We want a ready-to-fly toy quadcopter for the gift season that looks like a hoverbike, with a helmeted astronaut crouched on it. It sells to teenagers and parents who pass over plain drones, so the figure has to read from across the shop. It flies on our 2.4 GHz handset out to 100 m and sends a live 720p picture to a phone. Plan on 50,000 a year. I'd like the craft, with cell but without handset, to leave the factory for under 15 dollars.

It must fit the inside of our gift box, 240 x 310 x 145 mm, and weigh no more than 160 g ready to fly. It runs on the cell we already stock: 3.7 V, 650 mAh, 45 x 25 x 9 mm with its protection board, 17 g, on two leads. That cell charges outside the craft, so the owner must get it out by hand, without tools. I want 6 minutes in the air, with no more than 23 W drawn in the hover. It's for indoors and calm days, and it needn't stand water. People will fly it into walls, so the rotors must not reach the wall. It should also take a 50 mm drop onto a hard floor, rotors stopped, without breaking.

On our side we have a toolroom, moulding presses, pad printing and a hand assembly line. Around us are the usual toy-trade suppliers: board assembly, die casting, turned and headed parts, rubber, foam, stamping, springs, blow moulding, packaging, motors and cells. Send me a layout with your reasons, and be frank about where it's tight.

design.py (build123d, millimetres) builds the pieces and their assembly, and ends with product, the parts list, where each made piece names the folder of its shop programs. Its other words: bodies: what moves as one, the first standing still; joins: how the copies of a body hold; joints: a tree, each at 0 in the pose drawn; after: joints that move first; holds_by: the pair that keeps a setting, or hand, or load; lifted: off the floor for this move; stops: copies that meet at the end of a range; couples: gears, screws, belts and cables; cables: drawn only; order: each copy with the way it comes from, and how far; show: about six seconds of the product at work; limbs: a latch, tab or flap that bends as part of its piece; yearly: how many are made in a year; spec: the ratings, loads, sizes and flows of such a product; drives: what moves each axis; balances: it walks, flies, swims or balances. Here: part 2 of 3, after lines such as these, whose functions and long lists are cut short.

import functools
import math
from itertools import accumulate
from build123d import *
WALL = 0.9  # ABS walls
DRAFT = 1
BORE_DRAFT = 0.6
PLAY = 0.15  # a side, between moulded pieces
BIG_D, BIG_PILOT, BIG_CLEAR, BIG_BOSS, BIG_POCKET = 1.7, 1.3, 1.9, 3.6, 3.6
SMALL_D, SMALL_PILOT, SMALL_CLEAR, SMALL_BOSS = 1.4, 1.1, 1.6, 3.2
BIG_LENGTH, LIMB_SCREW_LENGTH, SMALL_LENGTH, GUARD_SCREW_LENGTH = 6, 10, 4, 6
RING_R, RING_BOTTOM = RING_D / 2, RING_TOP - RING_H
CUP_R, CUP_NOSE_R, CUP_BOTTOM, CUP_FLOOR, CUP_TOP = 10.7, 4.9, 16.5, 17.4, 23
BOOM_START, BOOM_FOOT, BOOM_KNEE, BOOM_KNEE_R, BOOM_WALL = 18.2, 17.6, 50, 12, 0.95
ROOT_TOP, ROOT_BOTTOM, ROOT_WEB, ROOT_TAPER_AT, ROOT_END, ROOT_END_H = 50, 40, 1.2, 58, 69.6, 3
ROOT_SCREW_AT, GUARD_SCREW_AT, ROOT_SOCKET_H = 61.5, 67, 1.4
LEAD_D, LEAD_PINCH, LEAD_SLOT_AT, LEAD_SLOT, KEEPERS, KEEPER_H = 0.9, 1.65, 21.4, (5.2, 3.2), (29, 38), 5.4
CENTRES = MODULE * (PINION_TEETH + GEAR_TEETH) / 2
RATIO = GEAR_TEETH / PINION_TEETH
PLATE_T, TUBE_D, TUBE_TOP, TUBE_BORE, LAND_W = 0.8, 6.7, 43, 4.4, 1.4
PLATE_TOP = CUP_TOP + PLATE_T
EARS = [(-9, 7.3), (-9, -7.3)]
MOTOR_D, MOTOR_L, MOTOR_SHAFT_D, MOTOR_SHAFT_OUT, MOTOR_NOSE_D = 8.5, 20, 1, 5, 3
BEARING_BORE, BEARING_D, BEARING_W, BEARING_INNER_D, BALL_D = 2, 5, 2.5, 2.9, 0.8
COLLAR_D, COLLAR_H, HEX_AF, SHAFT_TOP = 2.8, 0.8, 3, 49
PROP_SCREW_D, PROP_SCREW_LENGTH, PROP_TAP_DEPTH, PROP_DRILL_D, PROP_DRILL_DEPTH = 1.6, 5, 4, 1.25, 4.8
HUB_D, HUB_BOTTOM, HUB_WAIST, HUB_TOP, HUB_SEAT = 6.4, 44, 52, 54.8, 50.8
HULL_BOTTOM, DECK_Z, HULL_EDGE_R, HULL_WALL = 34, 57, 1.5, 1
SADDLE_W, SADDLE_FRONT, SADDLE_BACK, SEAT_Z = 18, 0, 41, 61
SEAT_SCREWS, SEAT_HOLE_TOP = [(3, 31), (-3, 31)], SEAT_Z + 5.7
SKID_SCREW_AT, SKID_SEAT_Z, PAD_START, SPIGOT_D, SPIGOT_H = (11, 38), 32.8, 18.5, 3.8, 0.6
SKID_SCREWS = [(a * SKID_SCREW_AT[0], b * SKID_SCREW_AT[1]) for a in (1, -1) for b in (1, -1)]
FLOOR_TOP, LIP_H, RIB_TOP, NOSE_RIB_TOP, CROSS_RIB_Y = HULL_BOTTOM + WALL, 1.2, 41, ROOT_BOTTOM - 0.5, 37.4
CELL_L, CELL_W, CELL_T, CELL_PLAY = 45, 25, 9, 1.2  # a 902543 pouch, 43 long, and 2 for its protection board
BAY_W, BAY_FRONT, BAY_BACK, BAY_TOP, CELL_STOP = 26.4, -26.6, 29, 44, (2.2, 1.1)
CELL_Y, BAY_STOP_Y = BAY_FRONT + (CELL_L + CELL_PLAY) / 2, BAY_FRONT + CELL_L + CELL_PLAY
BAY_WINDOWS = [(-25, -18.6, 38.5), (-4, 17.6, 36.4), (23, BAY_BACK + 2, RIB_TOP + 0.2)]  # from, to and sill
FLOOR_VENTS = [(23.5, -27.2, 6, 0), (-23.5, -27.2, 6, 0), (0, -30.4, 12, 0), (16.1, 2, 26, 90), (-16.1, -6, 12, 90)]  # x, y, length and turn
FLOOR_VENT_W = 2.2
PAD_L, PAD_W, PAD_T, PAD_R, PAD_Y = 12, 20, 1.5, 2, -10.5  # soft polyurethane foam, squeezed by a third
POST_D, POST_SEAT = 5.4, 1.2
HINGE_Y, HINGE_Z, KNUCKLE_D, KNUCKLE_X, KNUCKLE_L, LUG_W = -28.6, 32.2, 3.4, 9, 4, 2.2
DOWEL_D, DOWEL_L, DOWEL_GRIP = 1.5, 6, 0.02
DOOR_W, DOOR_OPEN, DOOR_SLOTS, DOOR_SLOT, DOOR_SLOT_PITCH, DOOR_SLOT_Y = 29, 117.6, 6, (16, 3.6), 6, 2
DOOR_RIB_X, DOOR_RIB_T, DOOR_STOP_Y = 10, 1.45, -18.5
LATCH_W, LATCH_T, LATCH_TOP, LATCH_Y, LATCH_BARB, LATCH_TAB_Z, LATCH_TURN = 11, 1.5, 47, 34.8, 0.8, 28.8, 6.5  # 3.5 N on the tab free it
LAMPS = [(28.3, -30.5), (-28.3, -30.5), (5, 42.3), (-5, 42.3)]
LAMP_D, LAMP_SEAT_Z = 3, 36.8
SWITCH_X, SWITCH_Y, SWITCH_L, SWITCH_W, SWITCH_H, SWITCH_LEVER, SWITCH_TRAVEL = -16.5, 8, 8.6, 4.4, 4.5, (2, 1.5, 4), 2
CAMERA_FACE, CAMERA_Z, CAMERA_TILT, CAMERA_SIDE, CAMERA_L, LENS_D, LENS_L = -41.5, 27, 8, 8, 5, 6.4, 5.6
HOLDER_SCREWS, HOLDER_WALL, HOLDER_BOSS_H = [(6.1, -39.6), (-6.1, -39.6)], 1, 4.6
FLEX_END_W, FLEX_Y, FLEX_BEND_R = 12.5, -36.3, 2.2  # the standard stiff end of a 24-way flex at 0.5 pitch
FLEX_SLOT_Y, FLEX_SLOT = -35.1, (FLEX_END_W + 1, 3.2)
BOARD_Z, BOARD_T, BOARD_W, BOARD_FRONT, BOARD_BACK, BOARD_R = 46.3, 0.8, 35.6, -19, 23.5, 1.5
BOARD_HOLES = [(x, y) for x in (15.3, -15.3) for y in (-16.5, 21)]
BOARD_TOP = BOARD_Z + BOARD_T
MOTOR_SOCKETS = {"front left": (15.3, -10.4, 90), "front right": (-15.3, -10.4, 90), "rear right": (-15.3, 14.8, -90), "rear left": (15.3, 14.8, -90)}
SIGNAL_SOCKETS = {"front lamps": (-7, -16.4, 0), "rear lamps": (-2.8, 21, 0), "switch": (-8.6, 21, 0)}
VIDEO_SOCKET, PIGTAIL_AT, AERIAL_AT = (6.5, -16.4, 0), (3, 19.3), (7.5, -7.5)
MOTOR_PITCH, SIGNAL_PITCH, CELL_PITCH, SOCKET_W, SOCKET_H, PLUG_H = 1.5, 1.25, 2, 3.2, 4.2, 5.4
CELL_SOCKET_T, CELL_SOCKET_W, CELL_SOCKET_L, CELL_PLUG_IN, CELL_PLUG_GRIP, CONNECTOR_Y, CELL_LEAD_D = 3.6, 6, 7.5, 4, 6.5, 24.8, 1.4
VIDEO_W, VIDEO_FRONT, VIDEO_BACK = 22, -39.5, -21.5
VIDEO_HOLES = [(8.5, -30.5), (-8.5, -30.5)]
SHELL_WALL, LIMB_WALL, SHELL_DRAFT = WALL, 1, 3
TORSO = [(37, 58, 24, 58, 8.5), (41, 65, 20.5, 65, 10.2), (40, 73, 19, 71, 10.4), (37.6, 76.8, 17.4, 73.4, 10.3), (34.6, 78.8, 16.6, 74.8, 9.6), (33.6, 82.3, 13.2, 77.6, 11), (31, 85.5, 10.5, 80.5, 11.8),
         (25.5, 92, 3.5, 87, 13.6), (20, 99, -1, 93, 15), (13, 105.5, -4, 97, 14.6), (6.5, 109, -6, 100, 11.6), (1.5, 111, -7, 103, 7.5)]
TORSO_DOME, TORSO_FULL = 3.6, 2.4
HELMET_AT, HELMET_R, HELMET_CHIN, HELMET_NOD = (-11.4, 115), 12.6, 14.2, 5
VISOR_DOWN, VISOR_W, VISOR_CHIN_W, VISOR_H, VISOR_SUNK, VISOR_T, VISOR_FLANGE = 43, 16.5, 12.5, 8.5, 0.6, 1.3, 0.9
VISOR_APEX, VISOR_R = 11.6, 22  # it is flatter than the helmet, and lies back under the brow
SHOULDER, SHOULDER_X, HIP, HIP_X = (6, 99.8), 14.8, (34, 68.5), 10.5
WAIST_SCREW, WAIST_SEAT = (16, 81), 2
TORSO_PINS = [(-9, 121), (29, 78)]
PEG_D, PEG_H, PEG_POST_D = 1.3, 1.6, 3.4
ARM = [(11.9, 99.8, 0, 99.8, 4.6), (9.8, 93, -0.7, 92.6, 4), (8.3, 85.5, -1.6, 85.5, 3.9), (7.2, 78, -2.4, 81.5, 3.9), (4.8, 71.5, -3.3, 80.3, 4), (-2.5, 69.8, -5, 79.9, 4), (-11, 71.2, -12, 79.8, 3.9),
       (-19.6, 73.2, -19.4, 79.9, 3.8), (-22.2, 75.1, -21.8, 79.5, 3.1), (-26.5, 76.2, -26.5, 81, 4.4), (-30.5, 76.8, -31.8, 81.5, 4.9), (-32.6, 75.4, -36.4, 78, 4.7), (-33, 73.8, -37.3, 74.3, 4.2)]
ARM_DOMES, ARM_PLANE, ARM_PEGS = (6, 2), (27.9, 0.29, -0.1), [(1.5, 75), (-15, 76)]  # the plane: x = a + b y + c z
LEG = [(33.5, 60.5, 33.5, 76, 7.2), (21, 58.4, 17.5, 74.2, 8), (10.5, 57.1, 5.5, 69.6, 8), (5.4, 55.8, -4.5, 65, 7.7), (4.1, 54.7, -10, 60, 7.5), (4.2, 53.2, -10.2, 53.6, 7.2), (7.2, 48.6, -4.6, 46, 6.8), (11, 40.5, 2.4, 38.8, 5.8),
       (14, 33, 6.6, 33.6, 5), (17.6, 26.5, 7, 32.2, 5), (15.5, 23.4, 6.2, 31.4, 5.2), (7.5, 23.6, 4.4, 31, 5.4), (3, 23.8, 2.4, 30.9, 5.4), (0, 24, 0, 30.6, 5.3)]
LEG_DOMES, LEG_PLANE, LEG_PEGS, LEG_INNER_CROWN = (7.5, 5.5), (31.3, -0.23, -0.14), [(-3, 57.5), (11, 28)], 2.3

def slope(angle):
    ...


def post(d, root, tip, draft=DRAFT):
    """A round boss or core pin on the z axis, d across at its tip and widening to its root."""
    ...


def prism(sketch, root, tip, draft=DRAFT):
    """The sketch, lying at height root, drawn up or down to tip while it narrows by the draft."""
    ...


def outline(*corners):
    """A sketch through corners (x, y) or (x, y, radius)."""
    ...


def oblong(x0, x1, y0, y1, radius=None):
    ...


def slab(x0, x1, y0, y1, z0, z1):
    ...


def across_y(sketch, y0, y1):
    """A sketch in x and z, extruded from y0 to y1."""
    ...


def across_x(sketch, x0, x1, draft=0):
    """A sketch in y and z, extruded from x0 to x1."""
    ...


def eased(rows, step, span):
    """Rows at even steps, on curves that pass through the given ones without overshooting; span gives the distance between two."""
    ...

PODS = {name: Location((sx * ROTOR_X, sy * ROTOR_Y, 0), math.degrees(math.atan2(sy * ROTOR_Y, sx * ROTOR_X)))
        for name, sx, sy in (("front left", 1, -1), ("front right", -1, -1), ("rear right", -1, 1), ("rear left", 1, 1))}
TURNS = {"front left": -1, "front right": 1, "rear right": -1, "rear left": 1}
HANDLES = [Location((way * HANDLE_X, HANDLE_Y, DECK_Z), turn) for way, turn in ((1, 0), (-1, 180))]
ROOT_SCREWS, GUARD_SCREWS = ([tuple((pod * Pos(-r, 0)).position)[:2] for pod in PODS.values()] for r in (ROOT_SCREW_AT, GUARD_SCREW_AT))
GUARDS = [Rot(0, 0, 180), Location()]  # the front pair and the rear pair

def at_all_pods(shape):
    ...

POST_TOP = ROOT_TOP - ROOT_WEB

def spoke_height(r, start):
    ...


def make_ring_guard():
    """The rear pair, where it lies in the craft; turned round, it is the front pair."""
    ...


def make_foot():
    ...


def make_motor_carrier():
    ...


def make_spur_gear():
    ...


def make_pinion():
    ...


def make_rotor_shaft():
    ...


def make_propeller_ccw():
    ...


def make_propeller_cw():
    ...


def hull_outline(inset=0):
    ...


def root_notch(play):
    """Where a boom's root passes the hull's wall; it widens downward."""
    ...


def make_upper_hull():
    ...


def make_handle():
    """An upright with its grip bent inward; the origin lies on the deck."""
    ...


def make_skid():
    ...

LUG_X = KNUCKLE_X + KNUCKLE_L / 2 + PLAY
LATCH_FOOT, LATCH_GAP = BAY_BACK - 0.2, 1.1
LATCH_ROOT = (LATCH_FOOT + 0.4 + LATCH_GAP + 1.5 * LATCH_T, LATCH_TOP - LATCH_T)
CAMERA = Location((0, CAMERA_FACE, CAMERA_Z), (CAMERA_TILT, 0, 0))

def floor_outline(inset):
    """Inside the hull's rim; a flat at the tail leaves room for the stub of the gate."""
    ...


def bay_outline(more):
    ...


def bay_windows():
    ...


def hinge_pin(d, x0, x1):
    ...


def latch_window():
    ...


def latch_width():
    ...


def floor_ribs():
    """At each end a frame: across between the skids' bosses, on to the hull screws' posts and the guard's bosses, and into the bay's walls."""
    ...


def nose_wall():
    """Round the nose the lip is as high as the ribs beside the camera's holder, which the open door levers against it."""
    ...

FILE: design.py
def make_belly():
    with BuildPart() as belly:
        # floor with a lip inside the hull's rim, and its ribs
        add(prism(floor_outline(0), HULL_BOTTOM, FLOOR_TOP + LIP_H))
        add(prism(floor_outline(WALL + 0.05), FLOOR_TOP + LIP_H, FLOOR_TOP), mode=Mode.SUBTRACT)
        add(floor_ribs())
        add(nose_wall())
        # risers that close the hull's notches under the booms' roots
        band = prism(hull_outline(), HULL_BOTTOM, ROOT_BOTTOM).cut(prism(hull_outline(1.2), ROOT_BOTTOM, HULL_BOTTOM))
        add([band & notch for notch in at_all_pods(root_notch(0))])
        # under each root a post that pilots it, bored from below for the hull screw, and a boss for the guard's own screw
        with Locations(*ROOT_SCREWS):
            add(post(POST_D, HULL_BOTTOM, POST_TOP - 0.3, BORE_DRAFT))
            add(post(POST_D - 0.6, POST_TOP - 0.3, POST_TOP, 45))
            add(post(BIG_POCKET, HULL_BOTTOM, POST_TOP - POST_SEAT, BORE_DRAFT), mode=Mode.SUBTRACT)
            add(post(BIG_CLEAR, POST_TOP, POST_TOP - POST_SEAT, 0), mode=Mode.SUBTRACT)
        with Locations(*GUARD_SCREWS):
            add(post(SMALL_BOSS - 0.2, HULL_BOTTOM, POST_TOP, BORE_DRAFT))
            add(post(SMALL_PILOT - 0.12, POST_TOP, POST_TOP - 8, BORE_DRAFT), mode=Mode.SUBTRACT)
        # cell bay, open to the board at its rear, and the bosses of both boards
        add(prism(bay_outline(WALL), HULL_BOTTOM, BAY_TOP + WALL))
        with Locations(*BOARD_HOLES, *VIDEO_HOLES):
            add(post(SMALL_BOSS - 0.2, HULL_BOTTOM, BOARD_Z, BORE_DRAFT))
            add(post(SMALL_PILOT - 0.08, BOARD_Z, BOARD_Z - 6, BORE_DRAFT), mode=Mode.SUBTRACT)
        add(prism(bay_outline(0), HULL_BOTTOM, BAY_TOP), mode=Mode.SUBTRACT)
        add(slab(0.3 - BAY_W / 2, BAY_W / 2 - 0.3, BAY_STOP_Y + CELL_STOP[1], BAY_BACK - 0.3, BAY_TOP - 1, BAY_TOP + WALL), mode=Mode.SUBTRACT)
        # windows in the bay and slots in the floor let the heat of cell and boards out
        add(bay_windows(), mode=Mode.SUBTRACT)
        with BuildSketch(Plane.XY.offset(HULL_BOTTOM)):
            for x, y, length, turn in FLOOR_VENTS:
                with Locations((x, y)):
                    SlotOverall(length, FLOOR_VENT_W, rotation=turn)
            with Locations((0, FLEX_SLOT_Y)):  # the camera's flex comes up here, and air behind the holder
                SlotOverall(*FLEX_SLOT)
        extrude(amount=WALL, mode=Mode.SUBTRACT)
        for way in (1, -1):  # stops behind the cell
            add(prism(oblong(*sorted((way * (BAY_W / 2 - CELL_STOP[0]), way * (BAY_W / 2 + 0.4))), BAY_STOP_Y, BAY_STOP_Y + CELL_STOP[1]), BAY_TOP + 0.2, HULL_BOTTOM + 1, BORE_DRAFT))
        # window for the door's latch, which catches on its rear edge
        add(latch_window(), mode=Mode.SUBTRACT)
        # hinge lugs
        for way in (1, -1):
            span = sorted((way * LUG_X, way * (LUG_X + LUG_W)))
            add(across_x(outline((HINGE_Y - KNUCKLE_D / 2 - 0.1, HULL_BOTTOM), (HINGE_Y - KNUCKLE_D / 2, HINGE_Z - KNUCKLE_D / 2, 1.6),
                                 (HINGE_Y + KNUCKLE_D / 2, HINGE_Z - KNUCKLE_D / 2, 1.6), (HINGE_Y + KNUCKLE_D / 2 + 0.1, HULL_BOTTOM)), *span))
            add(hinge_pin(DOWEL_D + 0.2, *span), mode=Mode.SUBTRACT)
        # bosses of the skids, and seats of the lamps
        with Locations(*SKID_SCREWS):
            add(post(SPIGOT_D + 1.4, HULL_BOTTOM, FLOOR_TOP + SPIGOT_H))
            add(post(BIG_BOSS, HULL_BOTTOM, RIB_TOP, BORE_DRAFT))
            add(post(SPIGOT_D - 0.1, HULL_BOTTOM, HULL_BOTTOM + SPIGOT_H, 10), mode=Mode.SUBTRACT)
            add(post(BIG_PILOT - 0.06, RIB_TOP, HULL_BOTTOM, BORE_DRAFT), mode=Mode.SUBTRACT)
        with Locations(*LAMPS):
            add(post(LAMP_D + 0.1 + 2 * WALL, HULL_BOTTOM, LAMP_SEAT_Z))
            add(post(LAMP_D + 0.2, HULL_BOTTOM, LAMP_SEAT_Z, 0), mode=Mode.SUBTRACT)
        # the switch lies between the bay and the hull's wall, between two ribs, with a slot for its lever
        with Locations((SWITCH_X, SWITCH_Y)):
            add(prism(oblong(0.2 - SWITCH_W / 2, SWITCH_W / 2 + 0.6, -SWITCH_L / 2 - 1.1, SWITCH_L / 2 + 1.1), HULL_BOTTOM, BAY_WINDOWS[1][2]))
            add(slab(-SWITCH_W, SWITCH_W / 2 + 0.1, -SWITCH_L / 2 - 0.1, SWITCH_L / 2 + 0.1, FLOOR_TOP, BAY_TOP), mode=Mode.SUBTRACT)
            slot_x, slot_y = (SWITCH_LEVER[1] + 0.8) / 2, (SWITCH_LEVER[0] + SWITCH_TRAVEL + 1) / 2
            add(slab(-slot_x, slot_x, -slot_y, slot_y, HULL_BOTTOM, FLOOR_TOP), mode=Mode.SUBTRACT)
        # a tongue pilots the camera's holder and closes its slot over the lens; the holder's screws go in from above
        add(prism(oblong(-LENS_D / 2, LENS_D / 2, CAMERA_FACE - 2, CAMERA_FACE - 0.85), HULL_BOTTOM, CAMERA_Z + LENS_D / 2))
        with Locations(*HOLDER_SCREWS):
            add(post(SMALL_CLEAR, FLOOR_TOP, HULL_BOTTOM, 0), mode=Mode.SUBTRACT)
    return belly.part


def holder_profile(more):
    """The camera's room from the side: its seat and front wall lean with the camera, its rear wall stands upright."""
    low = -CAMERA_SIDE / 2 - more
    front, rear = ((CAMERA * Pos(0, y, low)).position for y in (-more, CAMERA_L + 0.1 + more))
    lean = lambda corner, angle: corner.Y + (HULL_BOTTOM - corner.Z) * slope(angle)
    return outline((front.Y, front.Z), (rear.Y, rear.Z), (lean(rear, DRAFT), HULL_BOTTOM), (lean(front, -CAMERA_TILT), HULL_BOTTOM))


def holder_body(more):
    half = CAMERA_SIDE / 2 + 0.25 + more
    return across_x(holder_profile(more), -CAMERA_SIDE, CAMERA_SIDE) & prism(oblong(-half, half, -RING_R, 0), HULL_BOTTOM, CAMERA_Z - CAMERA_SIDE)


def lens_slot():
    half = LENS_D / 2 + 0.05
    with BuildSketch() as slot:
        Circle(half)
        Polygon((-half, 0), (half, 0), (half + 0.15, CAMERA_SIDE + 1), (-half - 0.15, CAMERA_SIDE + 1), align=None)
    return CAMERA * across_y(slot.sketch, -WALL - 1, 0.5)


def make_camera_holder():
    with BuildPart() as holder:
        add(holder_body(HOLDER_WALL))
        fillet(holder.edges().filter_by_position(Axis.Z, 0, HULL_BOTTOM - 1), 1.1)
        with Locations(*HOLDER_SCREWS):
            add(post(SMALL_BOSS - 0.2, HULL_BOTTOM, HULL_BOTTOM - HOLDER_BOSS_H))
            add(post(SMALL_PILOT - 0.06, HULL_BOTTOM, HULL_BOTTOM - HOLDER_BOSS_H + WALL, BORE_DRAFT), mode=Mode.SUBTRACT)
        add([holder_body(0), lens_slot()], mode=Mode.SUBTRACT)
    return holder.part


def latch_profile():
    """A springy arch: up from the door, over, and down to the barb and the finger tab."""
    face, (root_y, root_z) = LATCH_Y - 0.15, LATCH_ROOT
    gap_back = root_y - LATCH_T / 2
    return outline((LATCH_FOOT, HULL_BOTTOM - WALL), (LATCH_FOOT + LATCH_T, HULL_BOTTOM - WALL), (gap_back - LATCH_GAP, root_z, 0.45), (gap_back, root_z, 0.45),
                   (face - LATCH_T, FLOOR_TOP), (face - LATCH_T + 0.1, LATCH_TAB_Z), (face - 0.05, LATCH_TAB_Z), (face + 0.05, FLOOR_TOP + PLAY),
                   (LATCH_Y + LATCH_BARB, FLOOR_TOP + PLAY), (LATCH_Y + LATCH_BARB, FLOOR_TOP + 0.5), (face - 0.4, FLOOR_TOP + 3.6),
                   (gap_back + LATCH_T - 0.1, LATCH_TOP, 1.8), (gap_back - LATCH_GAP - LATCH_T, LATCH_TOP, 1.8))


def make_cell_door():
    wing, neck, under, deep = DOOR_W / 2, KNUCKLE_X + KNUCKLE_L / 2, HULL_BOTTOM - WALL, HINGE_Z - KNUCKLE_D / 2 + 0.1
    half = [(neck, HINGE_Y), (neck, BAY_FRONT + 0.8), (wing, BAY_FRONT + 0.8, 1), (wing, LATCH_FOOT + LATCH_T, 2)]
    with BuildPart() as door:
        add(prism(outline(*half, *[(-c[0], *c[1:]) for c in half[::-1]]), under, HULL_BOTTOM, 0))
        # cooling slots
        with BuildSketch(Plane.XY.offset(under)):
            with Locations((0, DOOR_SLOT_Y)), GridLocations(0, DOOR_SLOT_PITCH, 1, DOOR_SLOTS):
                SlotOverall(*DOOR_SLOT)
        extrude(amount=WALL, mode=Mode.SUBTRACT)
        # two ribs run back from the knuckles; the open door lies on the camera's holder with the bar between them
        with Locations((DOOR_RIB_X, 0), (-DOOR_RIB_X, 0)):
            add(across_x(outline((HINGE_Y, under), (HINGE_Y, deep), (DOOR_STOP_Y + 8, deep), (LATCH_FOOT, under - 0.3), (LATCH_FOOT, under)), -DOOR_RIB_T / 2, DOOR_RIB_T / 2))
        add(prism(oblong(-DOOR_RIB_X, DOOR_RIB_X, DOOR_STOP_Y - 0.55, DOOR_STOP_Y + 0.55), under, deep))
        # knuckles, into which the knurled ends of the hinge pins bite
        for way in (1, -1):
            span = sorted((way * (neck - KNUCKLE_L), way * neck))
            add(hinge_pin(KNUCKLE_D, *span))
            add(across_x(oblong(HINGE_Y, HINGE_Y + KNUCKLE_D / 2, HINGE_Z, under), *span))
            add(hinge_pin(DOWEL_D - DOWEL_GRIP, *span), mode=Mode.SUBTRACT)
        add(across_x(latch_profile(), -LATCH_W, LATCH_W) & latch_width())
    return door.part


def make_cell_pad():
    with BuildPart() as pad:
        with BuildSketch():
            RectangleRounded(PAD_W, PAD_L, PAD_R)
        extrude(amount=PAD_T)
    return pad.part


def make_flight_board():
    with BuildPart() as board:
        add(prism(oblong(-BOARD_W / 2, BOARD_W / 2, BOARD_FRONT, BOARD_BACK, BOARD_R), 0, BOARD_T, 0))
        with Locations(*BOARD_HOLES):
            Hole(SMALL_CLEAR / 2)
    return board.part


# ---------------------------------------------------------------- rider
# His pieces are drawn where he sits, for his left side; each shell is drawn from its mould along x.

def level(plane, y, z):
    return plane[0] + plane[1] * y + plane[2] * z


def beyond(plane, way):
    """All that lies on one side of a parting plane."""
    normal = Vector(1, -plane[1], -plane[2]) * way
    return Plane((level(plane, 0, SEAT_Z), 0, SEAT_Z), z_dir=normal) * slab(-150, 150, -150, 150, 0, 60)


def dome(rung, toward, depth):
    """Rungs that round off the end of a limb."""
    middle, half = Vector((rung[0] + rung[2]) / 2, (rung[1] + rung[3]) / 2), Vector(rung[0] - rung[2], rung[1] - rung[3]) / 2
    out = Vector(half.Y, -half.X).normalized()
    out *= math.copysign(1, out.dot(middle - Vector((toward[0] + toward[2]) / 2, (toward[1] + toward[3]) / 2)))
    for angle in (16, 32, 47, 61, 73, 83):
        size, at = math.cos(math.radians(angle)), middle + out * depth * math.sin(math.radians(angle))
        yield [(at + half * size).X, (at + half * size).Y, (at - half * size).X, (at - half * size).Y, rung[4] * size]


def sculpted(rungs, domes, plane, way, inset, full=2.2):
    """A smooth half body that rises from its rungs on a parting plane, inset from the outside. It runs on a little past that plane."""
    reach = lambda a, b: max(math.dist(a[:2], b[:2]), math.dist(a[2:4], b[2:4]))
    rungs = eased(rungs, 2.2, reach)
    if inset:
        inner = []
        for k, rung in enumerate(rungs):
            before, after = rungs[max(k - 1, 0)], rungs[min(k + 1, len(rungs) - 1)]
            one, other = Vector(*rung[:2]), Vector(*rung[2:4])
            inward, runs = (other - one).normalized(), [Vector(after[i] - before[i], after[i + 1] - before[i + 1]) for i in (0, 2)]
            steps = [inset / max(abs(run.normalized().cross(inward).Z), 0.7) for run in runs]
            rise = (after[4] - before[4]) / ((runs[0] + runs[1]).length / 2)
            one, other = one + inward * steps[0], other - inward * steps[1]
            inner.append([one.X, one.Y, other.X, other.Y, rung[4] - inset * math.hypot(1, rise)])
        rungs = inner
    if domes[0]:
        rungs = [*dome(rungs[0], rungs[1], domes[0] - inset)][::-1] + rungs
    rungs += dome(rungs[-1], rungs[-2], domes[1] - inset)
    sections = []
    for y0, z0, y1, z1, crown in rungs:
        points = []
        for k in range(-1, 12):
            turn = math.pi * min(max(k, 0), 10) / 10
            high = abs(math.sin(turn)) ** (2 / full) if 0 <= k <= 10 else -0.25
            u = math.copysign(abs(math.cos(turn)) ** (2 / full), math.cos(turn)) * (1 - high * slope(SHELL_DRAFT) * 2)
            y, z = (y0 + y1 + u * (y0 - y1)) / 2, (z0 + z1 + u * (z0 - z1)) / 2
            points.append(Vector(level(plane, y, z) + way * crown * high, y, z))
        arch = Edge.make_spline(points, parameters=[-0.75, *range(11), 10.75])
        sections.append(Wire([arch, Edge.make_line(points[-1], points[0])]))
    return Solid.make_loft(sections)


MIDDLE = (0, 0, 0)  # the plane between the two torso shells
HELMET = Location((0, *HELMET_AT), (-HELMET_NOD, 0, 0))
FACE = Location((0, *HELMET_AT), (90 + VISOR_DOWN, 0, 0))  # z looks out through the visor


def helmet(inset):
    radius, chin = HELMET_R - inset, HELMET_CHIN - inset
    with BuildPart() as head:
        with BuildSketch(Plane.XZ):
            with BuildLine():
                CenterArc((0, 0), radius, 0, 90)
                EllipticalCenterArc((0, 0), radius, chin, start_angle=270, arc_size=90)
                Line((0, radius), (0, -chin))
            make_face()
        revolve(axis=Axis.Z)
    return HELMET * Rot(0, 0, 180) * head.part


def visor_outline(more):
    top, chin, high = VISOR_W / 2 + more, VISOR_CHIN_W / 2 + more, VISOR_H / 2 + more
    return outline((0, -high - 0.2, 30), (chin, 0.3 - high, 2.5), (top, high - 0.3, 1.2), (0, high + 0.2, 30), (-top, high - 0.3, 1.2), (-chin, 0.3 - high, 2.5))


def visor_window():
    return FACE * prism(visor_outline(0), 5, HELMET_CHIN + 2, 0)


def visor_dome(inset):
    """All that lies behind the visor's face, inset from it; z looks out from the helmet's centre."""
    flat = Pos(0, 0, VISOR_APEX - VISOR_R) * Rot(0, 90, 0) * Solid.make_sphere(VISOR_R - inset)
    return FACE.inverse() * helmet(VISOR_SUNK + inset) & flat


def make_visor():
    with BuildPart() as visor:
        add(prism(visor_outline(VISOR_FLANGE), 3, HELMET_CHIN, 0) & FACE.inverse() * helmet(SHELL_WALL + 0.03))
        add(prism(visor_outline(-0.1), 5, HELMET_CHIN, 0))
        add(visor_dome(0), mode=Mode.INTERSECT)
        add(visor_dome(VISOR_T), mode=Mode.SUBTRACT)
    return visor.part


def along_x(spot, solid):
    """A solid drawn along z, laid along x through the point y, z."""
    return Plane.YZ * Pos(*spot) * solid


@functools.cache
def torso_body(inset):
    """The left half of trunk and helmet; the flat seat leans by its draft."""
    trunk = sculpted(TORSO, (0, TORSO_DOME), MIDDLE, 1, inset, TORSO_FULL)
    seat = SEAT_Z + inset
    trunk = trunk.cut(across_y(outline((-20, 40), (20, 40), (20, seat + 20 * slope(BORE_DRAFT)), (-20, seat - 20 * slope(BORE_DRAFT))), 0, 60))
    return trunk.fuse(helmet(inset))


def seat_block():
    x, y = SEAT_SCREWS[0]
    return across_x(oblong(y - BIG_BOSS / 2 - 0.1, y + BIG_BOSS / 2 + 0.1, SEAT_Z + 0.3, SEAT_HOLE_TOP + 0.9), 12, 0, BORE_DRAFT)


def torso_features(left):
    """What stands inside a torso shell, what stands out of it, and the holes from outside and from inside."""
    inside = [along_x(spot, post(PEG_POST_D, 20, 0, BORE_DRAFT)) for spot in TORSO_PINS] + [seat_block()]
    inside += [along_x(spot, post(BIG_BOSS, 20, face - 6.7)) for spot, face in ((SHOULDER, SHOULDER_X), (HIP, HIP_X))]
    inside.append(along_x(WAIST_SCREW, post(BIG_POCKET + 2 * WALL if left else BIG_BOSS, 20, 0, BORE_DRAFT)))
    outside = [along_x(spot, post(5.6, face - 7, face, 5)) for spot, face in ((SHOULDER, SHOULDER_X), (HIP, HIP_X))]
    outer_holes = [along_x(spot, post(BIG_PILOT, face + 3, face - 5.8, 0)) for spot, face in ((SHOULDER, SHOULDER_X), (HIP, HIP_X))]
    if left:
        outer_holes += [along_x(WAIST_SCREW, post(BIG_POCKET, 20, WAIST_SEAT, BORE_DRAFT)), along_x(WAIST_SCREW, post(BIG_CLEAR, WAIST_SEAT + 1, 0, 0))]
        inner_holes = [along_x(spot, post(PEG_D + 0.05, -1, 6)) for spot in TORSO_PINS]
    else:
        inner_holes = [along_x(WAIST_SCREW, post(BIG_PILOT, -1, 6, 0))]
    return inside, outside, outer_holes, inner_holes


def pegs(spots, plane):
    return [along_x(spot, post(PEG_D, level(plane, *spot) + 0.6, level(plane, *spot) - PEG_H, 0)) for spot in spots]


def seat_hole():
    return Pos(*SEAT_SCREWS[0]) * post(BIG_PILOT, SEAT_Z - 3, SEAT_HOLE_TOP, 0)


def torso_shell(left):
    inside, outside, outer_holes, inner_holes = torso_features(left)
    with BuildPart() as shell:
        add(torso_body(0), clean=False)
        add(outside, clean=False)
        add(torso_body(SHELL_WALL).cut(*inside), mode=Mode.SUBTRACT, clean=False)
        add(beyond(MIDDLE, -1), mode=Mode.SUBTRACT, clean=False)
        add([visor_window(), seat_hole(), *outer_holes, *inner_holes], mode=Mode.SUBTRACT, clean=False)
        if not left:
            add(pegs(TORSO_PINS, MIDDLE), clean=False)
    return shell.part


def other_side(piece):
    with BuildPart() as mirrored:
        add(piece.mirror(Plane.YZ), clean=False)
    return mirrored.part


def make_torso_left():
    return torso_shell(True)


def make_torso_right():
    return other_side(torso_shell(False))


LIMBS = {"arm": (ARM, ARM_DOMES, ARM_PLANE, ARM_PEGS, SHOULDER, SHOULDER_X), "leg": (LEG, LEG_DOMES, LEG_PLANE, LEG_PEGS, HIP, HIP_X)}


@functools.cache
def limb_body(limb, way, inset):
    """way 1 is the outer half of an arm or leg, -1 the inner."""
    rungs, domes, plane = LIMBS[limb][:3]
    if limb == "leg" and way < 0:  # low and full, to clear the hull
        return sculpted([(*rung[:4], LEG_INNER_CROWN) for rung in rungs], domes, plane, way, inset, 2.6 if not inset else 2)
    return sculpted(rungs, domes, plane, way, inset)


def limb_room(limb, way):
    return limb_body(limb, way, WALL if limb == "leg" and way < 0 else LIMB_WALL)


def limb_seat(limb):
    """Where the head of the limb's screw bears."""
    plane, _, pivot = LIMBS[limb][2:5]
    return round(level(plane, *pivot) + 1.5, 1)


def limb_features(limb, way):
    """As torso_features."""
    plane, spots, pivot, face = LIMBS[limb][2:]
    through = lambda spot, d: along_x(spot, post(d, level(plane, *spot) + way * 10, level(plane, *spot) - way * 3, BORE_DRAFT))
    inside = [through(spot, PEG_POST_D) for spot in spots] + [through(pivot, BIG_POCKET + 2 * WALL if way > 0 else BIG_BOSS + 0.2)]
    outer_holes = [along_x(pivot, post(BIG_CLEAR, face - 2, face + 12, 0))]
    if way > 0:
        outer_holes.append(along_x(pivot, post(BIG_POCKET, face + 14, limb_seat(limb))))
        return inside, [], outer_holes, [along_x(spot, post(PEG_D + 0.2, level(plane, *spot) - 2, level(plane, *spot) + PEG_H + 0.4, 0)) for spot in spots]
    return inside, [along_x(pivot, post(5, face + 3, face, 10))], outer_holes, []


def limb_pegs(limb):
    plane, spots = LIMBS[limb][2:4]
    return [along_x(spot, post(PEG_D, level(plane, *spot) - 0.6, level(plane, *spot) + PEG_H, 0)) for spot in spots]


@functools.cache
def limb_shell(limb, way):
    inside, outside, outer_holes, inner_holes = limb_features(limb, way)
    with BuildPart() as shell:
        add([limb_body(limb, way, 0), *outside], clean=False)
        add(limb_room(limb, way).cut(*inside), mode=Mode.SUBTRACT, clean=False)
        add(beyond(LIMBS[limb][2], -way), mode=Mode.SUBTRACT, clean=False)
        add([*outer_holes, *inner_holes], mode=Mode.SUBTRACT, clean=False)
        if way < 0:
            add(limb_pegs(limb), clean=False)
    return shell.part


def make_left_arm_outer():
    return limb_shell("arm", 1)


def make_left_arm_inner():
    return limb_shell("arm", -1)


def make_right_arm_outer():
    return other_side(limb_shell("arm", 1))


def make_right_arm_inner():
    return other_side(limb_shell("arm", -1))


def make_left_leg_outer():
    return limb_shell("leg", 1)


def make_left_leg_inner():
    return limb_shell("leg", -1)


def make_right_leg_outer():
    return other_side(limb_shell("leg", 1))


def make_right_leg_inner():
    return other_side(limb_shell("leg", -1))


# ---------------------------------------------------------------- bought parts

def pan_screw(d, length, head_d, head_h, point):
    with BuildPart() as screw:
        with BuildSketch(Plane.XZ):
            Polygon((0, -length), (0.15 if point > 0.5 else d / 2 - point, -length), (d / 2, point - length), (d / 2, 0), (head_d / 2, 0), (head_d / 2, 0.55 * head_h), (0.34 * head_d, head_h), (0, head_h), align=None)
        revolve(axis=Axis.Z)
        with Locations((0, 0, head_h)):
            for turn in (0, 90):
                Box(0.55 * head_d, 0.13 * head_d, head_h, rotation=(0, 0, turn), mode=Mode.SUBTRACT)
    return screw.part


def make_shell_screw():
    return pan_screw(BIG_D, BIG_LENGTH, 3.2, 1.4, 1.36)


def make_limb_screw():
    return pan_screw(BIG_D, LIMB_SCREW_LENGTH, 3.2, 1.4, 1.36)


def make_small_screw():
    return pan_screw(SMALL_D, SMALL_LENGTH, 2.7, 1.15, 1.12)


def make_guard_screw():
    return pan_screw(SMALL_D, GUARD_SCREW_LENGTH, 2.7, 1.15, 1.12)


def make_propeller_screw():
    return pan_screw(PROP_SCREW_D, PROP_SCREW_LENGTH, 3.2, 1.3, 0.2)


def make_hinge_pin():
    with BuildPart() as pin:
        add(post(DOWEL_D, 0, DOWEL_L, 0))
        chamfer(pin.edges().filter_by(GeomType.CIRCLE), 0.15)
    return pin.part


def make_motor_can():
    """The front face lies on z = 0 and the shaft points up."""
    with BuildPart() as can:
        add(post(MOTOR_D, 0, -MOTOR_L, 0))
        fillet(can.edges().group_by(Axis.Z)[-1], 0.4)
        add(post(MOTOR_NOSE_D, 0, 0.5, 0))
        add(post(MOTOR_D - 1, -MOTOR_L, 0.4 - MOTOR_L, 0), mode=Mode.SUBTRACT)  # the rear cap lies inside the rim
        add(post(MOTOR_SHAFT_D + 0.06, 0.5, 2 - MOTOR_L, 0), mode=Mode.SUBTRACT)
    return can.part


def make_motor_shaft():
    with BuildPart() as shaft:
        add(post(MOTOR_SHAFT_D, 3 - MOTOR_L, MOTOR_SHAFT_OUT, 0))
        chamfer(shaft.edges().group_by(Axis.Z)[-1], 0.1)
    return shaft.part


def ball_row(more):
    return Pos(0, 0, BEARING_W / 2) * Solid.make_torus(BEARING_INNER_D / 2 + 0.2, BALL_D / 2 + more)


def make_bearing_inner():
    with BuildPart() as ring:
        add(post(BEARING_INNER_D, 0, BEARING_W, 0))
        add(ball_row(0.02), mode=Mode.SUBTRACT)
        Hole(BEARING_BORE / 2)
    return ring.part


def make_bearing_outer():
    with BuildPart() as ring:
        add(post(BEARING_D, 0, BEARING_W, 0))
        chamfer(ring.edges().filter_by(GeomType.CIRCLE), 0.1)
        for face, shield in ((0, 0.2), (BEARING_W, BEARING_W - 0.2)):
            add(post(BEARING_D - 0.8, face, shield, 0), mode=Mode.SUBTRACT)
        Hole(BEARING_INNER_D / 2 + 0.03)
        add(ball_row(0))
    return ring.part


def make_lamp():
    with BuildPart() as lamp:
        add(post(LAMP_D, 1, 5.2, 0))
        fillet(lamp.edges().group_by(Axis.Z)[-1], 1.4)
        add(post(LAMP_D + 0.8, 0, 1, 0))
        with Locations((0, 1.25, -2), (0, -1.25, -2)):
            Box(0.5, 0.5, 4)
    return lamp.part


def make_switch_body():
    with BuildPart() as body:
        add(slab(0.2 - SWITCH_L / 2, SWITCH_L / 2 - 0.2, 0.2 - SWITCH_W / 2, SWITCH_W / 2 - 0.2, 0, SWITCH_H))
        add(slab(-SWITCH_L / 2, SWITCH_L / 2, -SWITCH_W / 2, SWITCH_W / 2, 0.8, SWITCH_H))  # steel frame
        with Locations((0, 0, SWITCH_H)):
            Box(SWITCH_LEVER[0] + SWITCH_TRAVEL, SWITCH_LEVER[1] + 0.2, 2, mode=Mode.SUBTRACT)
        with Locations(*[(x, 0, -1.2) for x in (-2, 0, 2)]):
            Box(0.6, 0.4, 4)
    return body.part


def make_switch_lever():
    with BuildPart() as lever:
        with Locations((-SWITCH_TRAVEL / 2, 0, SWITCH_H - 0.95)):
            Box(SWITCH_LEVER[0], SWITCH_LEVER[1], SWITCH_LEVER[2] + 0.95, align=(Align.CENTER, Align.CENTER, Align.MIN))
    return lever.part


def make_cell():
    with BuildPart() as cell:
        add(slab(-CELL_W / 2, CELL_W / 2, -CELL_L / 2, CELL_L / 2, 0, CELL_T))
        fillet(cell.edges().filter_by(Axis.Y), 2)
        fillet(cell.faces().sort_by(Axis.Y)[0].edges(), 0.8)
    return cell.part


def plug_outline(poles, pitch, more=0):
    """Keyed by a rib on one side."""
    x, y = ((poles - 1) * pitch + 2) / 2 + more, SOCKET_W / 2 - 0.6 + more
    return outline((-x, -y), (x, -y), (x, y), (0.5, y), (0.5, y + 0.3), (-0.5, y + 0.3), (-0.5, y), (-x, y))


def socket(poles, pitch):
    with BuildPart() as housing:
        Box((poles - 1) * pitch + 3, SOCKET_W, SOCKET_H, align=(Align.CENTER, Align.CENTER, Align.MIN))
        add(prism(plug_outline(poles, pitch), 1, SOCKET_H, 0), mode=Mode.SUBTRACT)
    return housing.part


def plug(poles, pitch):
    with BuildPart() as housing:
        add(prism(plug_outline(poles, pitch, 0.01), 1, PLUG_H, 0))
        with Locations((0, 0, (SOCKET_H + PLUG_H) / 2 + 0.1)):
            Box((poles - 1) * pitch + 3, SOCKET_W - 0.4, PLUG_H - SOCKET_H - 0.2)  # finger grip
    return housing.part


def make_motor_socket():
    return socket(2, MOTOR_PITCH)


def make_motor_plug():
    return plug(2, MOTOR_PITCH)


def make_signal_socket():
    return socket(2, SIGNAL_PITCH)


def make_signal_plug():
    return plug(2, SIGNAL_PITCH)


def make_video_socket():
    return socket(3, SIGNAL_PITCH)


def make_video_plug():
    return plug(3, SIGNAL_PITCH)


def cell_plug_outline(more):
    """Two corners are cut off, so that it goes in one way only."""
    x, y = CELL_SOCKET_T / 2 - 0.6 + more, CELL_SOCKET_W / 2 - 0.6 + more
    return outline((-x, -y), (x - 0.7, -y), (x, 0.7 - y), (x, y - 0.7), (x - 0.7, y), (-x, y))


def finger_grip(z0, z1):
    """A connector's housing, with grooves across its broad faces."""
    with BuildPart() as grip:
        add(prism(oblong(-CELL_SOCKET_T / 2, CELL_SOCKET_T / 2, -CELL_SOCKET_W / 2, CELL_SOCKET_W / 2, 0.5), z0, z1, 0))
        with Locations(*[(way * CELL_SOCKET_T / 2, 0, (z0 + z1) / 2 + step) for way in (1, -1) for step in (-1.6, 0, 1.6)]):
            Box(0.5, CELL_SOCKET_W, 0.8, mode=Mode.SUBTRACT)
    return grip.part


def make_cell_socket():
    """It hangs on two leads, which enter at its top; its mouth is at z = 0."""
    with BuildPart() as housing:
        add(finger_grip(0, CELL_SOCKET_L))
        add(prism(cell_plug_outline(0), 0, CELL_PLUG_IN, 0), mode=Mode.SUBTRACT)
    return housing.part


def make_cell_plug():
    with BuildPart() as housing:
        add(prism(cell_plug_outline(0.01), 0, CELL_PLUG_IN, 0))
        add(finger_grip(0, -CELL_PLUG_GRIP))
    return housing.part


def make_camera():
    """The lens looks along -y from the face of the sensor block."""
    with BuildPart() as camera:
        add(slab(-CAMERA_SIDE / 2, CAMERA_SIDE / 2, 0, CAMERA_L, -CAMERA_SIDE / 2, CAMERA_SIDE / 2))
        add(Plane.XZ * post(LENS_D, 0, LENS_L, 0))
        add(Plane.XZ * post(2, LENS_L, LENS_L - 0.8, 55), mode=Mode.SUBTRACT)
    return camera.part


def make_video_board():
    with BuildPart() as board:
        add(prism(oblong(-VIDEO_W / 2, VIDEO_W / 2, VIDEO_FRONT, VIDEO_BACK, 1), 0, BOARD_T, 0))
        with Locations(*VIDEO_HOLES):
            Hole(SMALL_CLEAR / 2)
        add(slab(-FLEX_END_W / 2 - 1, FLEX_END_W / 2 + 1, VIDEO_FRONT + 1, VIDEO_FRONT + 4.5, BOARD_T, BOARD_T + 1.4))  # wedge-lock socket of the camera's flex
        add(slab(-4, 4, VIDEO_FRONT + 5.5, VIDEO_FRONT + 12, BOARD_T, BOARD_T + 1))  # image processor
        add(slab(-10, 0, VIDEO_BACK - 5.5, VIDEO_BACK - 0.8, BOARD_T, BOARD_T + 1.6))  # Wi-Fi radio under its shield
    return board.part


# ---------------------------------------------------------------- places

FLIPPED = Rot(180, 0, 0)
MOTOR_AT = Pos(-CENTRES, 0, PLATE_TOP) * FLIPPED
BEARING_Z = (CUP_TOP, TUBE_TOP - BEARING_W)
SWITCH_AT = Location((SWITCH_X, SWITCH_Y, FLOOR_TOP + SWITCH_H), 90) * FLIPPED
BLADE_ANGLES = {"front left": 5, "front right": 110, "rear right": 20, "rear left": 45}
CELL_Z = HULL_BOTTOM + 0.02
CONNECTOR_AT = Pos((CELL_PLUG_GRIP - CELL_SOCKET_L) / 2, CONNECTOR_Y, CELL_Z + CELL_SOCKET_T / 2) * Rot(0, 90, 0)


def on_board(x, y, turn):
    return Location((x, y, BOARD_TOP), turn)


def on_rotor(name):
    return PODS[name] * Rot(0, 0, BLADE_ANGLES[name])


def on_armature(name):
    return PODS[name] * Pos(-CENTRES, 0, 0) * Rot(0, 0, -RATIO * BLADE_ANGLES[name])


def from_side(way, x, spot):
    """The place of a screw that goes in from the left (1) or the right (-1)."""
    return Pos(way * x, *spot) * Rot(0, way * 90, 0)

if __name__ == "__main__":
    ring_guard, foot, motor_carrier, spur_gear, pinion, rotor_shaft = make_ring_guard(), make_foot(), make_motor_carrier(), make_spur_gear(), make_pinion(), make_rotor_shaft()
    propeller_cw, propeller_ccw, handle, skid, lamp, hinge_pin_piece = make_propeller_cw(), make_propeller_ccw(), make_handle(), make_skid(), make_lamp(), make_hinge_pin()
    motor_can, motor_shaft, bearing_inner, bearing_outer = make_motor_can(), make_motor_shaft(), make_bearing_inner(), make_bearing_outer()
    shell_screw, limb_screw, small_screw, guard_screw, propeller_screw = make_shell_screw(), make_limb_screw(), make_small_screw(), make_guard_screw(), make_propeller_screw()
    motor_socket, motor_plug, signal_socket, signal_plug = make_motor_socket(), make_motor_plug(), make_signal_socket(), make_signal_plug()
    assembly = Compound(children=[
        Location() * make_belly(),  # Belly-1
        Location() * make_upper_hull(),  # Upper hull-1
        Location() * make_cell_door(),  # Cell door-1
        *[from_side(way, LUG_X + LUG_W - DOWEL_L, (HINGE_Y, HINGE_Z)) * hinge_pin_piece for way in (1, -1)],  # Hinge pin
        *[Rot(0, 0, turn) * skid for turn in (0, 180)],  # Skid
        *[Pos(x, y, SKID_SEAT_Z) * FLIPPED * shell_screw for x, y in SKID_SCREWS],  # Skid screw
        *[place * handle for place in HANDLES],  # Handle
        *[place * ring_guard for place in GUARDS],  # Ring guard
        *[Pos(x, y, ROOT_TOP) * guard_screw for x, y in GUARD_SCREWS],  # Guard screw
        *[pod * foot for pod in PODS.values()],  # Foot
        *[pod * motor_carrier for pod in PODS.values()],  # Motor carrier
        *[pod * MOTOR_AT * motor_can for pod in PODS.values()],  # Motor can
        *[pod * MOTOR_AT * motor_shaft for pod in PODS.values()],  # Motor shaft
        *[on_armature(name) * Pos(0, 0, PLATE_TOP - MOTOR_SHAFT_OUT) * pinion for name in PODS],  # Pinion
        *[on_rotor(name) * spur_gear for name in PODS],  # Spur gear
        *[on_rotor(name) * rotor_shaft for name in PODS],  # Rotor shaft
        *[pod * Pos(0, 0, z) * bearing_outer for pod in PODS.values() for z in BEARING_Z],  # Bearing outer
        *[pod * Pos(0, 0, z) * bearing_inner for pod in PODS.values() for z in BEARING_Z],  # Bearing inner
        *[on_rotor(name) * propeller_cw for name in PODS if TURNS[name] < 0],  # Propeller CW
        *[on_rotor(name) * propeller_ccw for name in PODS if TURNS[name] > 0],  # Propeller CCW
        *[on_rotor(name) * Pos(0, 0, HUB_SEAT) * propeller_screw for name in PODS],  # Propeller screw
        *[pod * Pos(x, y, PLATE_TOP) * small_screw for pod in PODS.values() for x, y in EARS],  # Carrier screw
        Location() * make_torso_left(),  # Torso left-1
        Location() * make_torso_right(),  # Torso right-1
        FACE * make_visor(),  # Visor-1
        Location() * make_left_arm_outer(),  # Left arm outer-1
        Location() * make_left_arm_inner(),  # Left arm inner-1
        Location() * make_right_arm_outer(),  # Right arm outer-1
        Location() * make_right_arm_inner(),  # Right arm inner-1
        Location() * make_left_leg_outer(),  # Left leg outer-1
        Location() * make_left_leg_inner(),  # Left leg inner-1
        Location() * make_right_leg_outer(),  # Right leg outer-1
        Location() * make_right_leg_inner(),  # Right leg inner-1
        *[from_side(way, limb_seat(limb), LIMBS[limb][4]) * limb_screw for limb in LIMBS for way in (1, -1)],  # Limb screw
        from_side(1, WAIST_SEAT, WAIST_SCREW) * shell_screw,  # Waist screw-1
        *[Pos(x, y, SEAT_Z - HULL_WALL) * FLIPPED * shell_screw for x, y in SEAT_SCREWS],  # Seat screw
        *[Pos(x, y, POST_TOP - POST_SEAT) * FLIPPED * shell_screw for x, y in ROOT_SCREWS],  # Hull screw
        Pos(0, 0, BOARD_Z) * make_flight_board(),  # Flight board-1
        Pos(0, 0, BOARD_Z) * make_video_board(),  # Video board-1
        *[Pos(x, y, BOARD_TOP) * small_screw for x, y in BOARD_HOLES + VIDEO_HOLES],  # Board screw
        CAMERA * make_camera(),  # Camera-1
        Location() * make_camera_holder(),  # Camera holder-1
        *[Pos(x, y, FLOOR_TOP) * small_screw for x, y in HOLDER_SCREWS],  # Holder screw
        *[on_board(*spot) * motor_socket for spot in MOTOR_SOCKETS.values()],  # Motor socket
        *[on_board(*spot) * motor_plug for spot in MOTOR_SOCKETS.values()],  # Motor plug
        *[on_board(*spot) * signal_socket for spot in SIGNAL_SOCKETS.values()],  # Signal socket
        *[on_board(*spot) * signal_plug for spot in SIGNAL_SOCKETS.values()],  # Signal plug
        on_board(*VIDEO_SOCKET) * make_video_socket(),  # Video socket-1
        on_board(*VIDEO_SOCKET) * make_video_plug(),  # Video plug-1
        CONNECTOR_AT * make_cell_socket(),  # Cell socket-1
        CONNECTOR_AT * make_cell_plug(),  # Cell plug-1
        Pos(0, CELL_Y, CELL_Z) * make_cell(),  # Cell-1
        Pos(0, PAD_Y, BAY_TOP - PAD_T) * make_cell_pad(),  # Cell pad-1
        *[Pos(x, y, LAMP_SEAT_Z + 1) * FLIPPED * lamp for x, y in LAMPS],  # Lamp
        SWITCH_AT * make_switch_body(),  # Switch body-1
        SWITCH_AT * make_switch_lever(),  # Switch lever-1
    ])


# ---------------------------------------------------------------- cables

PLUG_TOP, ARCH_Z = BOARD_TOP + PLUG_H, BOARD_TOP + PLUG_H + 2.9
UP, DOWN, LEFT, RIGHT = (0, 0, 1), (0, 0, -1), (1, 0, 0), (-1, 0, 0)


def cable(d, colour, *points):
    return {"d": d, "finish": f"{colour} pvc", "through": [["frame", [round(v, 2) for v in at], [round(v, 3) for v in Vector(way).normalized()]] for at, way in points]}


def into_plug(x, y, heading, aside=0):
    """The last bend of a lead that runs along y, down into its plug."""
    return ((x + aside, y - heading * 3, ARCH_Z), (0, heading, 0)), ((x, y, PLUG_TOP), DOWN)


def motor_lead(name, pole, colour):
    """Over the motor's rim, down between the carrier's ribs, into the boom, through its two keepers, and past the post to the board."""
    pod, (x, y, _) = PODS[name], MOTOR_SOCKETS[name]
    side, inner, apart, rear = math.copysign(1, x), math.copysign(1, x * y), LEAD_D / 2 * pole, PLATE_TOP + MOTOR_L
    groove, climb, root_z = 1 - BOOM_START, (-1, 0, spoke_height(BOOM_START + 1, BOOM_START) - CUP_TOP), ROOT_BOTTOM + 2.4 + apart * inner
    in_pod = [((-CENTRES - 0.6, 1.7 * pole, rear - 0.4), (-0.7, 0, 0.7)), ((groove + 2.9, 1.2 * pole, rear + 0.7), (-1, -0.25 * pole, 0)), ((groove, apart, rear - 2.4), DOWN), ((groove, apart, 30), DOWN),
              ((-18.8, apart, 25.6), (-0.5, 0, -0.87)), ((-22.4, apart, 23.6), RIGHT), *[((-r, apart, spoke_height(r, BOOM_START) - 3), climb) for r in KEEPERS],
              ((-48, inner * 0.7 + apart, root_z), (-1, inner * 0.15, 0.1)), ((-56, inner * 2.7, root_z), (-1, inner * 0.3, 0)), ((-ROOT_SCREW_AT, inner * 3.8, root_z), (-1, inner * 0.1, 0))]
    points = [((pod * Pos(*at)).position, (Rot(*pod.orientation) * Pos(*way)).position) for at, way in in_pod]
    if y < 0:
        points += [((side * (13.4 + apart), -30.6, root_z + 0.5), (-side * 0.5, 0.7, 0.4)), ((side * (12.6 + apart), -26.6, 48.4), (side * 0.1, 0.6, 0.8))]
    else:
        points += [((side * (14 + apart), 29.4, root_z + 0.4), (-side * 0.35, -0.9, 0.25)), ((side * (13.4 + apart), 25.4, 48), (0, -0.3, 1))]
    # The pin nearer the board's end is the plus. Red goes to it for an anticlockwise rotor, black for a clockwise one.
    return cable(LEAD_D, colour, *points, *into_plug(x, y + pole * TURNS[name] * math.copysign(MOTOR_PITCH / 2, y), -math.copysign(1, y), side * apart))


def lamp_lead(lamp, pole, colour):
    """The two lamps of each end share a plug."""
    x, y = lamp
    side, apart, tip = math.copysign(1, x), 0.3 * pole, LAMP_SEAT_Z + 5
    plug_x, plug_y, _ = SIGNAL_SOCKETS["front lamps" if y < 0 else "rear lamps"]
    end = plug_x + pole * SIGNAL_PITCH / 2
    if y < 0:
        way = [((x - side * 3, -27.6, 48.5 + apart), (-side * 0.6, 0.2, 0.8)), ((side * 18, -26.6, 53 + apart), (-side, 0.05, 0.2)), ((end + side * 3, -24.5, 54.8 + apart), (-side * 0.8, 0.5, 0))]
    else:
        way = [(((x + end) / 2 + apart, 35.5, 51), (end - x, -14, 9))]
    return cable(0.5, colour, ((x, y + 1.25 * pole, tip), UP), *way, *into_plug(end, plug_y, -math.copysign(1, y), side * 0.25))


def switch_lead(pole):
    """Back under the board's edge, and up behind it."""
    plug_x, plug_y, _ = SIGNAL_SOCKETS["switch"]
    apart, tip = 0.35 * pole, FLOOR_TOP + SWITCH_H + 3.2
    return cable(0.6, "yellow", ((SWITCH_X, SWITCH_Y + 1 - pole, tip), UP), ((SWITCH_X - 0.6, SWITCH_Y + 4.6 - pole, tip + 2.4 + apart), (-0.25, 1, 0)), ((-18, BOARD_BACK - 2.5, tip + 2 + apart), (0, 1, 0)),
                 ((-17 - apart, BOARD_BACK + 1.4, 48), (0.3, 0.1, 1)), ((-12.4, BOARD_BACK + 3.4 + apart, 53.6), (1, 0, 0.4)), *into_plug(plug_x + pole * SIGNAL_PITCH / 2, plug_y, -1))


def video_lead(pole, colour):
    x = VIDEO_SOCKET[0] + pole * SIGNAL_PITCH
    return cable(0.6, colour, ((x, VIDEO_BACK - 1.2, BOARD_TOP), UP), ((x, VIDEO_BACK - 0.8, PLUG_TOP - 1), (0, 0.15, 1)), *into_plug(x, VIDEO_SOCKET[1], 1))


def camera_flex():
    """Up behind the cross rib, forward under the video board, and round its front edge into the socket."""
    mouth = BOARD_TOP + 0.7
    low, ahead, astern = mouth - 2 * FLEX_BEND_R, (0, -1, 0), (0, 1, 0)
    return cable(0.2, "orange", ((CAMERA * Pos(0, CAMERA_L - 0.2, CAMERA_SIDE / 2)).position, UP), ((0, FLEX_Y, FLOOR_TOP), UP), ((0, FLEX_Y, low - FLEX_BEND_R), UP),
                 ((0, FLEX_Y - FLEX_BEND_R, low), ahead), ((0, VIDEO_FRONT, low), ahead), ((0, VIDEO_FRONT - FLEX_BEND_R, low + FLEX_BEND_R), UP),
                 ((0, VIDEO_FRONT, mouth), astern), ((0, VIDEO_FRONT + 1, mouth), astern))


CONNECTOR_Z, LOOP_R = CONNECTOR_AT.position.Z, 3 * CELL_LEAD_D + 0.1


def cell_lead(pole, colour):
    """From the cell's end, in a slack loop, into its plug."""
    x, y, high = CONNECTOR_AT.position.X - CELL_PLUG_GRIP, CONNECTOR_Y - pole * CELL_PITCH / 2, CONNECTOR_Z + 2 * LOOP_R
    return cable(CELL_LEAD_D, colour, ((4 - pole, CELL_Y + CELL_L / 2, CELL_Z + CELL_T - 1.4), (0, 1, 0.2)), ((-3, y, high), RIGHT), ((x, y, high), RIGHT),
                 ((x - LOOP_R, y, high - LOOP_R), DOWN), ((x, y, CONNECTOR_Z), LEFT))


def pigtail(pole, colour):
    """From the board, in a high arch, down into the flying socket; the arch lets the socket come right out of the bay."""
    x, apart, (pad_x, pad_y) = CONNECTOR_AT.position.X + CELL_SOCKET_L, -pole * CELL_PITCH / 2, PIGTAIL_AT
    down_x, down_y, spring = x + LOOP_R, BOARD_BACK + 2 + apart, BOARD_TOP + 3
    return cable(CELL_LEAD_D, colour, ((pad_x, pad_y + apart, BOARD_TOP), UP), ((pad_x, pad_y + apart, spring), UP),
                 (((pad_x + down_x) / 2, (pad_y + apart + down_y) / 2, spring + 4.9), (down_x - pad_x, down_y - apart - pad_y, 0)),
                 ((down_x, down_y, spring), DOWN), ((down_x, CONNECTOR_Y + apart, CONNECTOR_Z + LOOP_R), DOWN), ((x, CONNECTOR_Y + apart, CONNECTOR_Z), RIGHT))


POLES = ((1, "red"), (-1, "black"))
CABLES = [
    *[motor_lead(name, pole, colour) for name in PODS for pole, colour in POLES],
    *[lead(pole, colour) for lead in (cell_lead, pigtail) for pole, colour in POLES],
    *[lamp_lead(lamp, pole, colour) for lamp in LAMPS for pole, colour in POLES],
    switch_lead(1), switch_lead(-1),
    video_lead(-1, "red"), video_lead(0, "black"), video_lead(1, "yellow"),
    camera_flex(),
    cable(0.6, "white", ((*AERIAL_AT, BOARD_TOP), UP), ((3, 0, DECK_Z - 1), (-0.4, 0.8, 0.4)), ((0, 17, SEAT_Z - 2.5), (0, 1, 0))),  # control aerial, under the saddle
    cable(0.8, "grey", ((-9, VIDEO_BACK - 1.5, BOARD_TOP + 1.6), UP), ((-11, VIDEO_BACK + 4, 52), (-0.1, 1, 0)), ((-11.5, 11, 52), (0, 1, 0))),  # video aerial
]


# ---------------------------------------------------------------- product

def moulded(folder, material="ABS", finish="white plastic"):
    return {"folder": folder, "material": material, "finish": finish}


def bought(name, material, finish, grams):
    return {"bought": name, "material": material, "finish": finish, "grams": grams}


def copies(name, *numbers):
    return [f"{name}-{n}" for n in numbers]


def put(names, way=None, travel=30):
    return {"put": [names] if isinstance(names, str) else names, **({"from": list(way), "travel": travel} if way else {})}


def spot(place, x=0, y=0, z=0):
    return [round(v, 3) for v in (place * Pos(x, y, z)).position]


FOUR = (1, 2, 3, 4)
ROTORS = list(enumerate(PODS, 1))
PROPELLERS = {1: "Propeller CW-1", 2: "Propeller CCW-1", 3: "Propeller CW-2", 4: "Propeller CCW-2"}
LIMB_NAMES = [("Left arm", LEFT), ("Right arm", RIGHT), ("Left leg", LEFT), ("Right leg", RIGHT)]
MOTOR = "coreless motor 8.5 x 20, shaft 1, 3.7 V, 53000 rpm, 0.35 ohm, 2.9 A, reversible"
BEARING = "miniature ball bearing MR52ZZ, 2 x 5 x 2.5"
SWITCH = "slide switch SPDT, 8.6 x 4.4, 2 mm travel, lever 4"
# The motor gives 0.655 mN m an ampere above 0.18 A, and the gears pass on 90% of it: rated at 2.1 A, peak at 2.9 A.
# A rotor hovers at 7600 rpm on 3.5 mN m and 1.8 A. With 0.07 ohm in each motor's leads, plug, switch and shunt, and 0.055 in cell,
# plug and fuse, full throttle lifts 1.6 times the weight on a fresh cell and 1.35 times at half charge.
RATED_TORQUE, PEAK_TORQUE = (round(0.000655 * (amps - 0.18) * RATIO * 0.9, 4) for amps in (2.1, 2.9))
ROTOR_RPM = 9100  # at full throttle, on a cell a little over half full


def drive_steps(n):
    lower, upper = 2 * n - 1, 2 * n
    return [
        {"group": f"motor {n}", "steps": [put([f"Motor can-{n}", f"Motor shaft-{n}"]), put(f"Pinion-{n}", DOWN, 10)]},
        {"group": f"drive {n}", "steps": [
            put(f"Motor carrier-{n}"),
            put([f"Bearing outer-{lower}", f"Bearing inner-{lower}"], DOWN, 10), put([f"Bearing outer-{upper}", f"Bearing inner-{upper}"], UP, 10),
            put(f"Rotor shaft-{n}", UP, 35), put(f"Spur gear-{n}", DOWN, 10), put(f"@motor {n}", UP, 35)]},
    ]


def guard_steps(k):
    """Each guard takes the feet and drives of its two rotors."""
    steps = [put(f"Ring guard-{k}")]
    for n in (2 * k - 1, 2 * k):
        steps += [put(f"Foot-{n}", DOWN, 10), put(f"@drive {n}", UP, 45), put(copies("Carrier screw", 2 * n - 1, 2 * n), UP, 40)]
    return {"group": f"guard {k}", "steps": steps}


product = {
    "name": "Hoverbike toy quadcopter with rider",
    "yearly": 50000,
    "pieces": {
        "Upper hull": moulded("upper_hull"), "Belly": moulded("belly"), "Cell door": moulded("cell_door"), "Camera holder": moulded("camera_holder"),
        "Skid": moulded("skid", "PA6"), "Handle": moulded("handle"), "Ring guard": moulded("ring_guard"),
        "Foot": moulded("foot", "rubber NBR", "black rubber"),
        "Motor carrier": moulded("motor_carrier", "PP-GF30", "black plastic"),
        "Pinion": moulded("pinion", "PA6"), "Spur gear": moulded("spur_gear", "acetal (POM)"),
        "Rotor shaft": {"folder": "rotor_shaft", "material": "stainless steel 304", "finish": "steel",
                        "threads": [{"male": False, "d": PROP_SCREW_D, "pitch": 0.35, "from": [0, 0, SHAFT_TOP], "to": [0, 0, SHAFT_TOP - PROP_TAP_DEPTH]}]},
        "Propeller CW": moulded("propeller_cw", "PP"), "Propeller CCW": moulded("propeller_ccw", "PP"),
        "Torso left": moulded("torso_left"), "Torso right": moulded("torso_right"), "Visor": moulded("visor", "ABS", "black plastic"),
        **{f"{limb} {half}": moulded(f"{limb} {half}".lower().replace(" ", "_")) for limb, _ in LIMB_NAMES for half in ("outer", "inner")},
        "Cell pad": {"folder": "cell_pad", "material": "foam", "finish": "black foam"},
        "Flight board": {"folder": "flight_board", "material": "FR4", "finish": "green"},
        "Motor can": bought(MOTOR, "steel, nickel plated", "nickel", 4.85), "Motor shaft": bought(MOTOR, "stainless steel", "steel", 0.15),
        "Bearing outer": bought(BEARING, "bearing steel", "steel", 0.14), "Bearing inner": bought(BEARING, "bearing steel", "steel", 0.05),
        "Propeller screw": {"bought": f"ISO7045 M{PROP_SCREW_D}x{PROP_SCREW_LENGTH}"},  # locked by a nylon patch on its thread
        **{name: {"bought": f"TAPPING {SMALL_D}x{SMALL_LENGTH}"} for name in ("Carrier screw", "Board screw", "Holder screw")},
        **{name: {"bought": f"TAPPING {BIG_D}x{BIG_LENGTH}"} for name in ("Hull screw", "Seat screw", "Waist screw", "Skid screw")},
        "Limb screw": {"bought": f"TAPPING {BIG_D}x{LIMB_SCREW_LENGTH}"},
        "Guard screw": {"bought": f"TAPPING {SMALL_D}x{GUARD_SCREW_LENGTH}"},
        "Hinge pin": bought(f"knurled hinge pin {DOWEL_D} x {DOWEL_L}, knurl 3 long at the inner end", "stainless steel", "steel", 0.08),
        "Lamp": {"bought": "LED 3", "finish": "clear"},  # white in front and red behind, with clipped legs
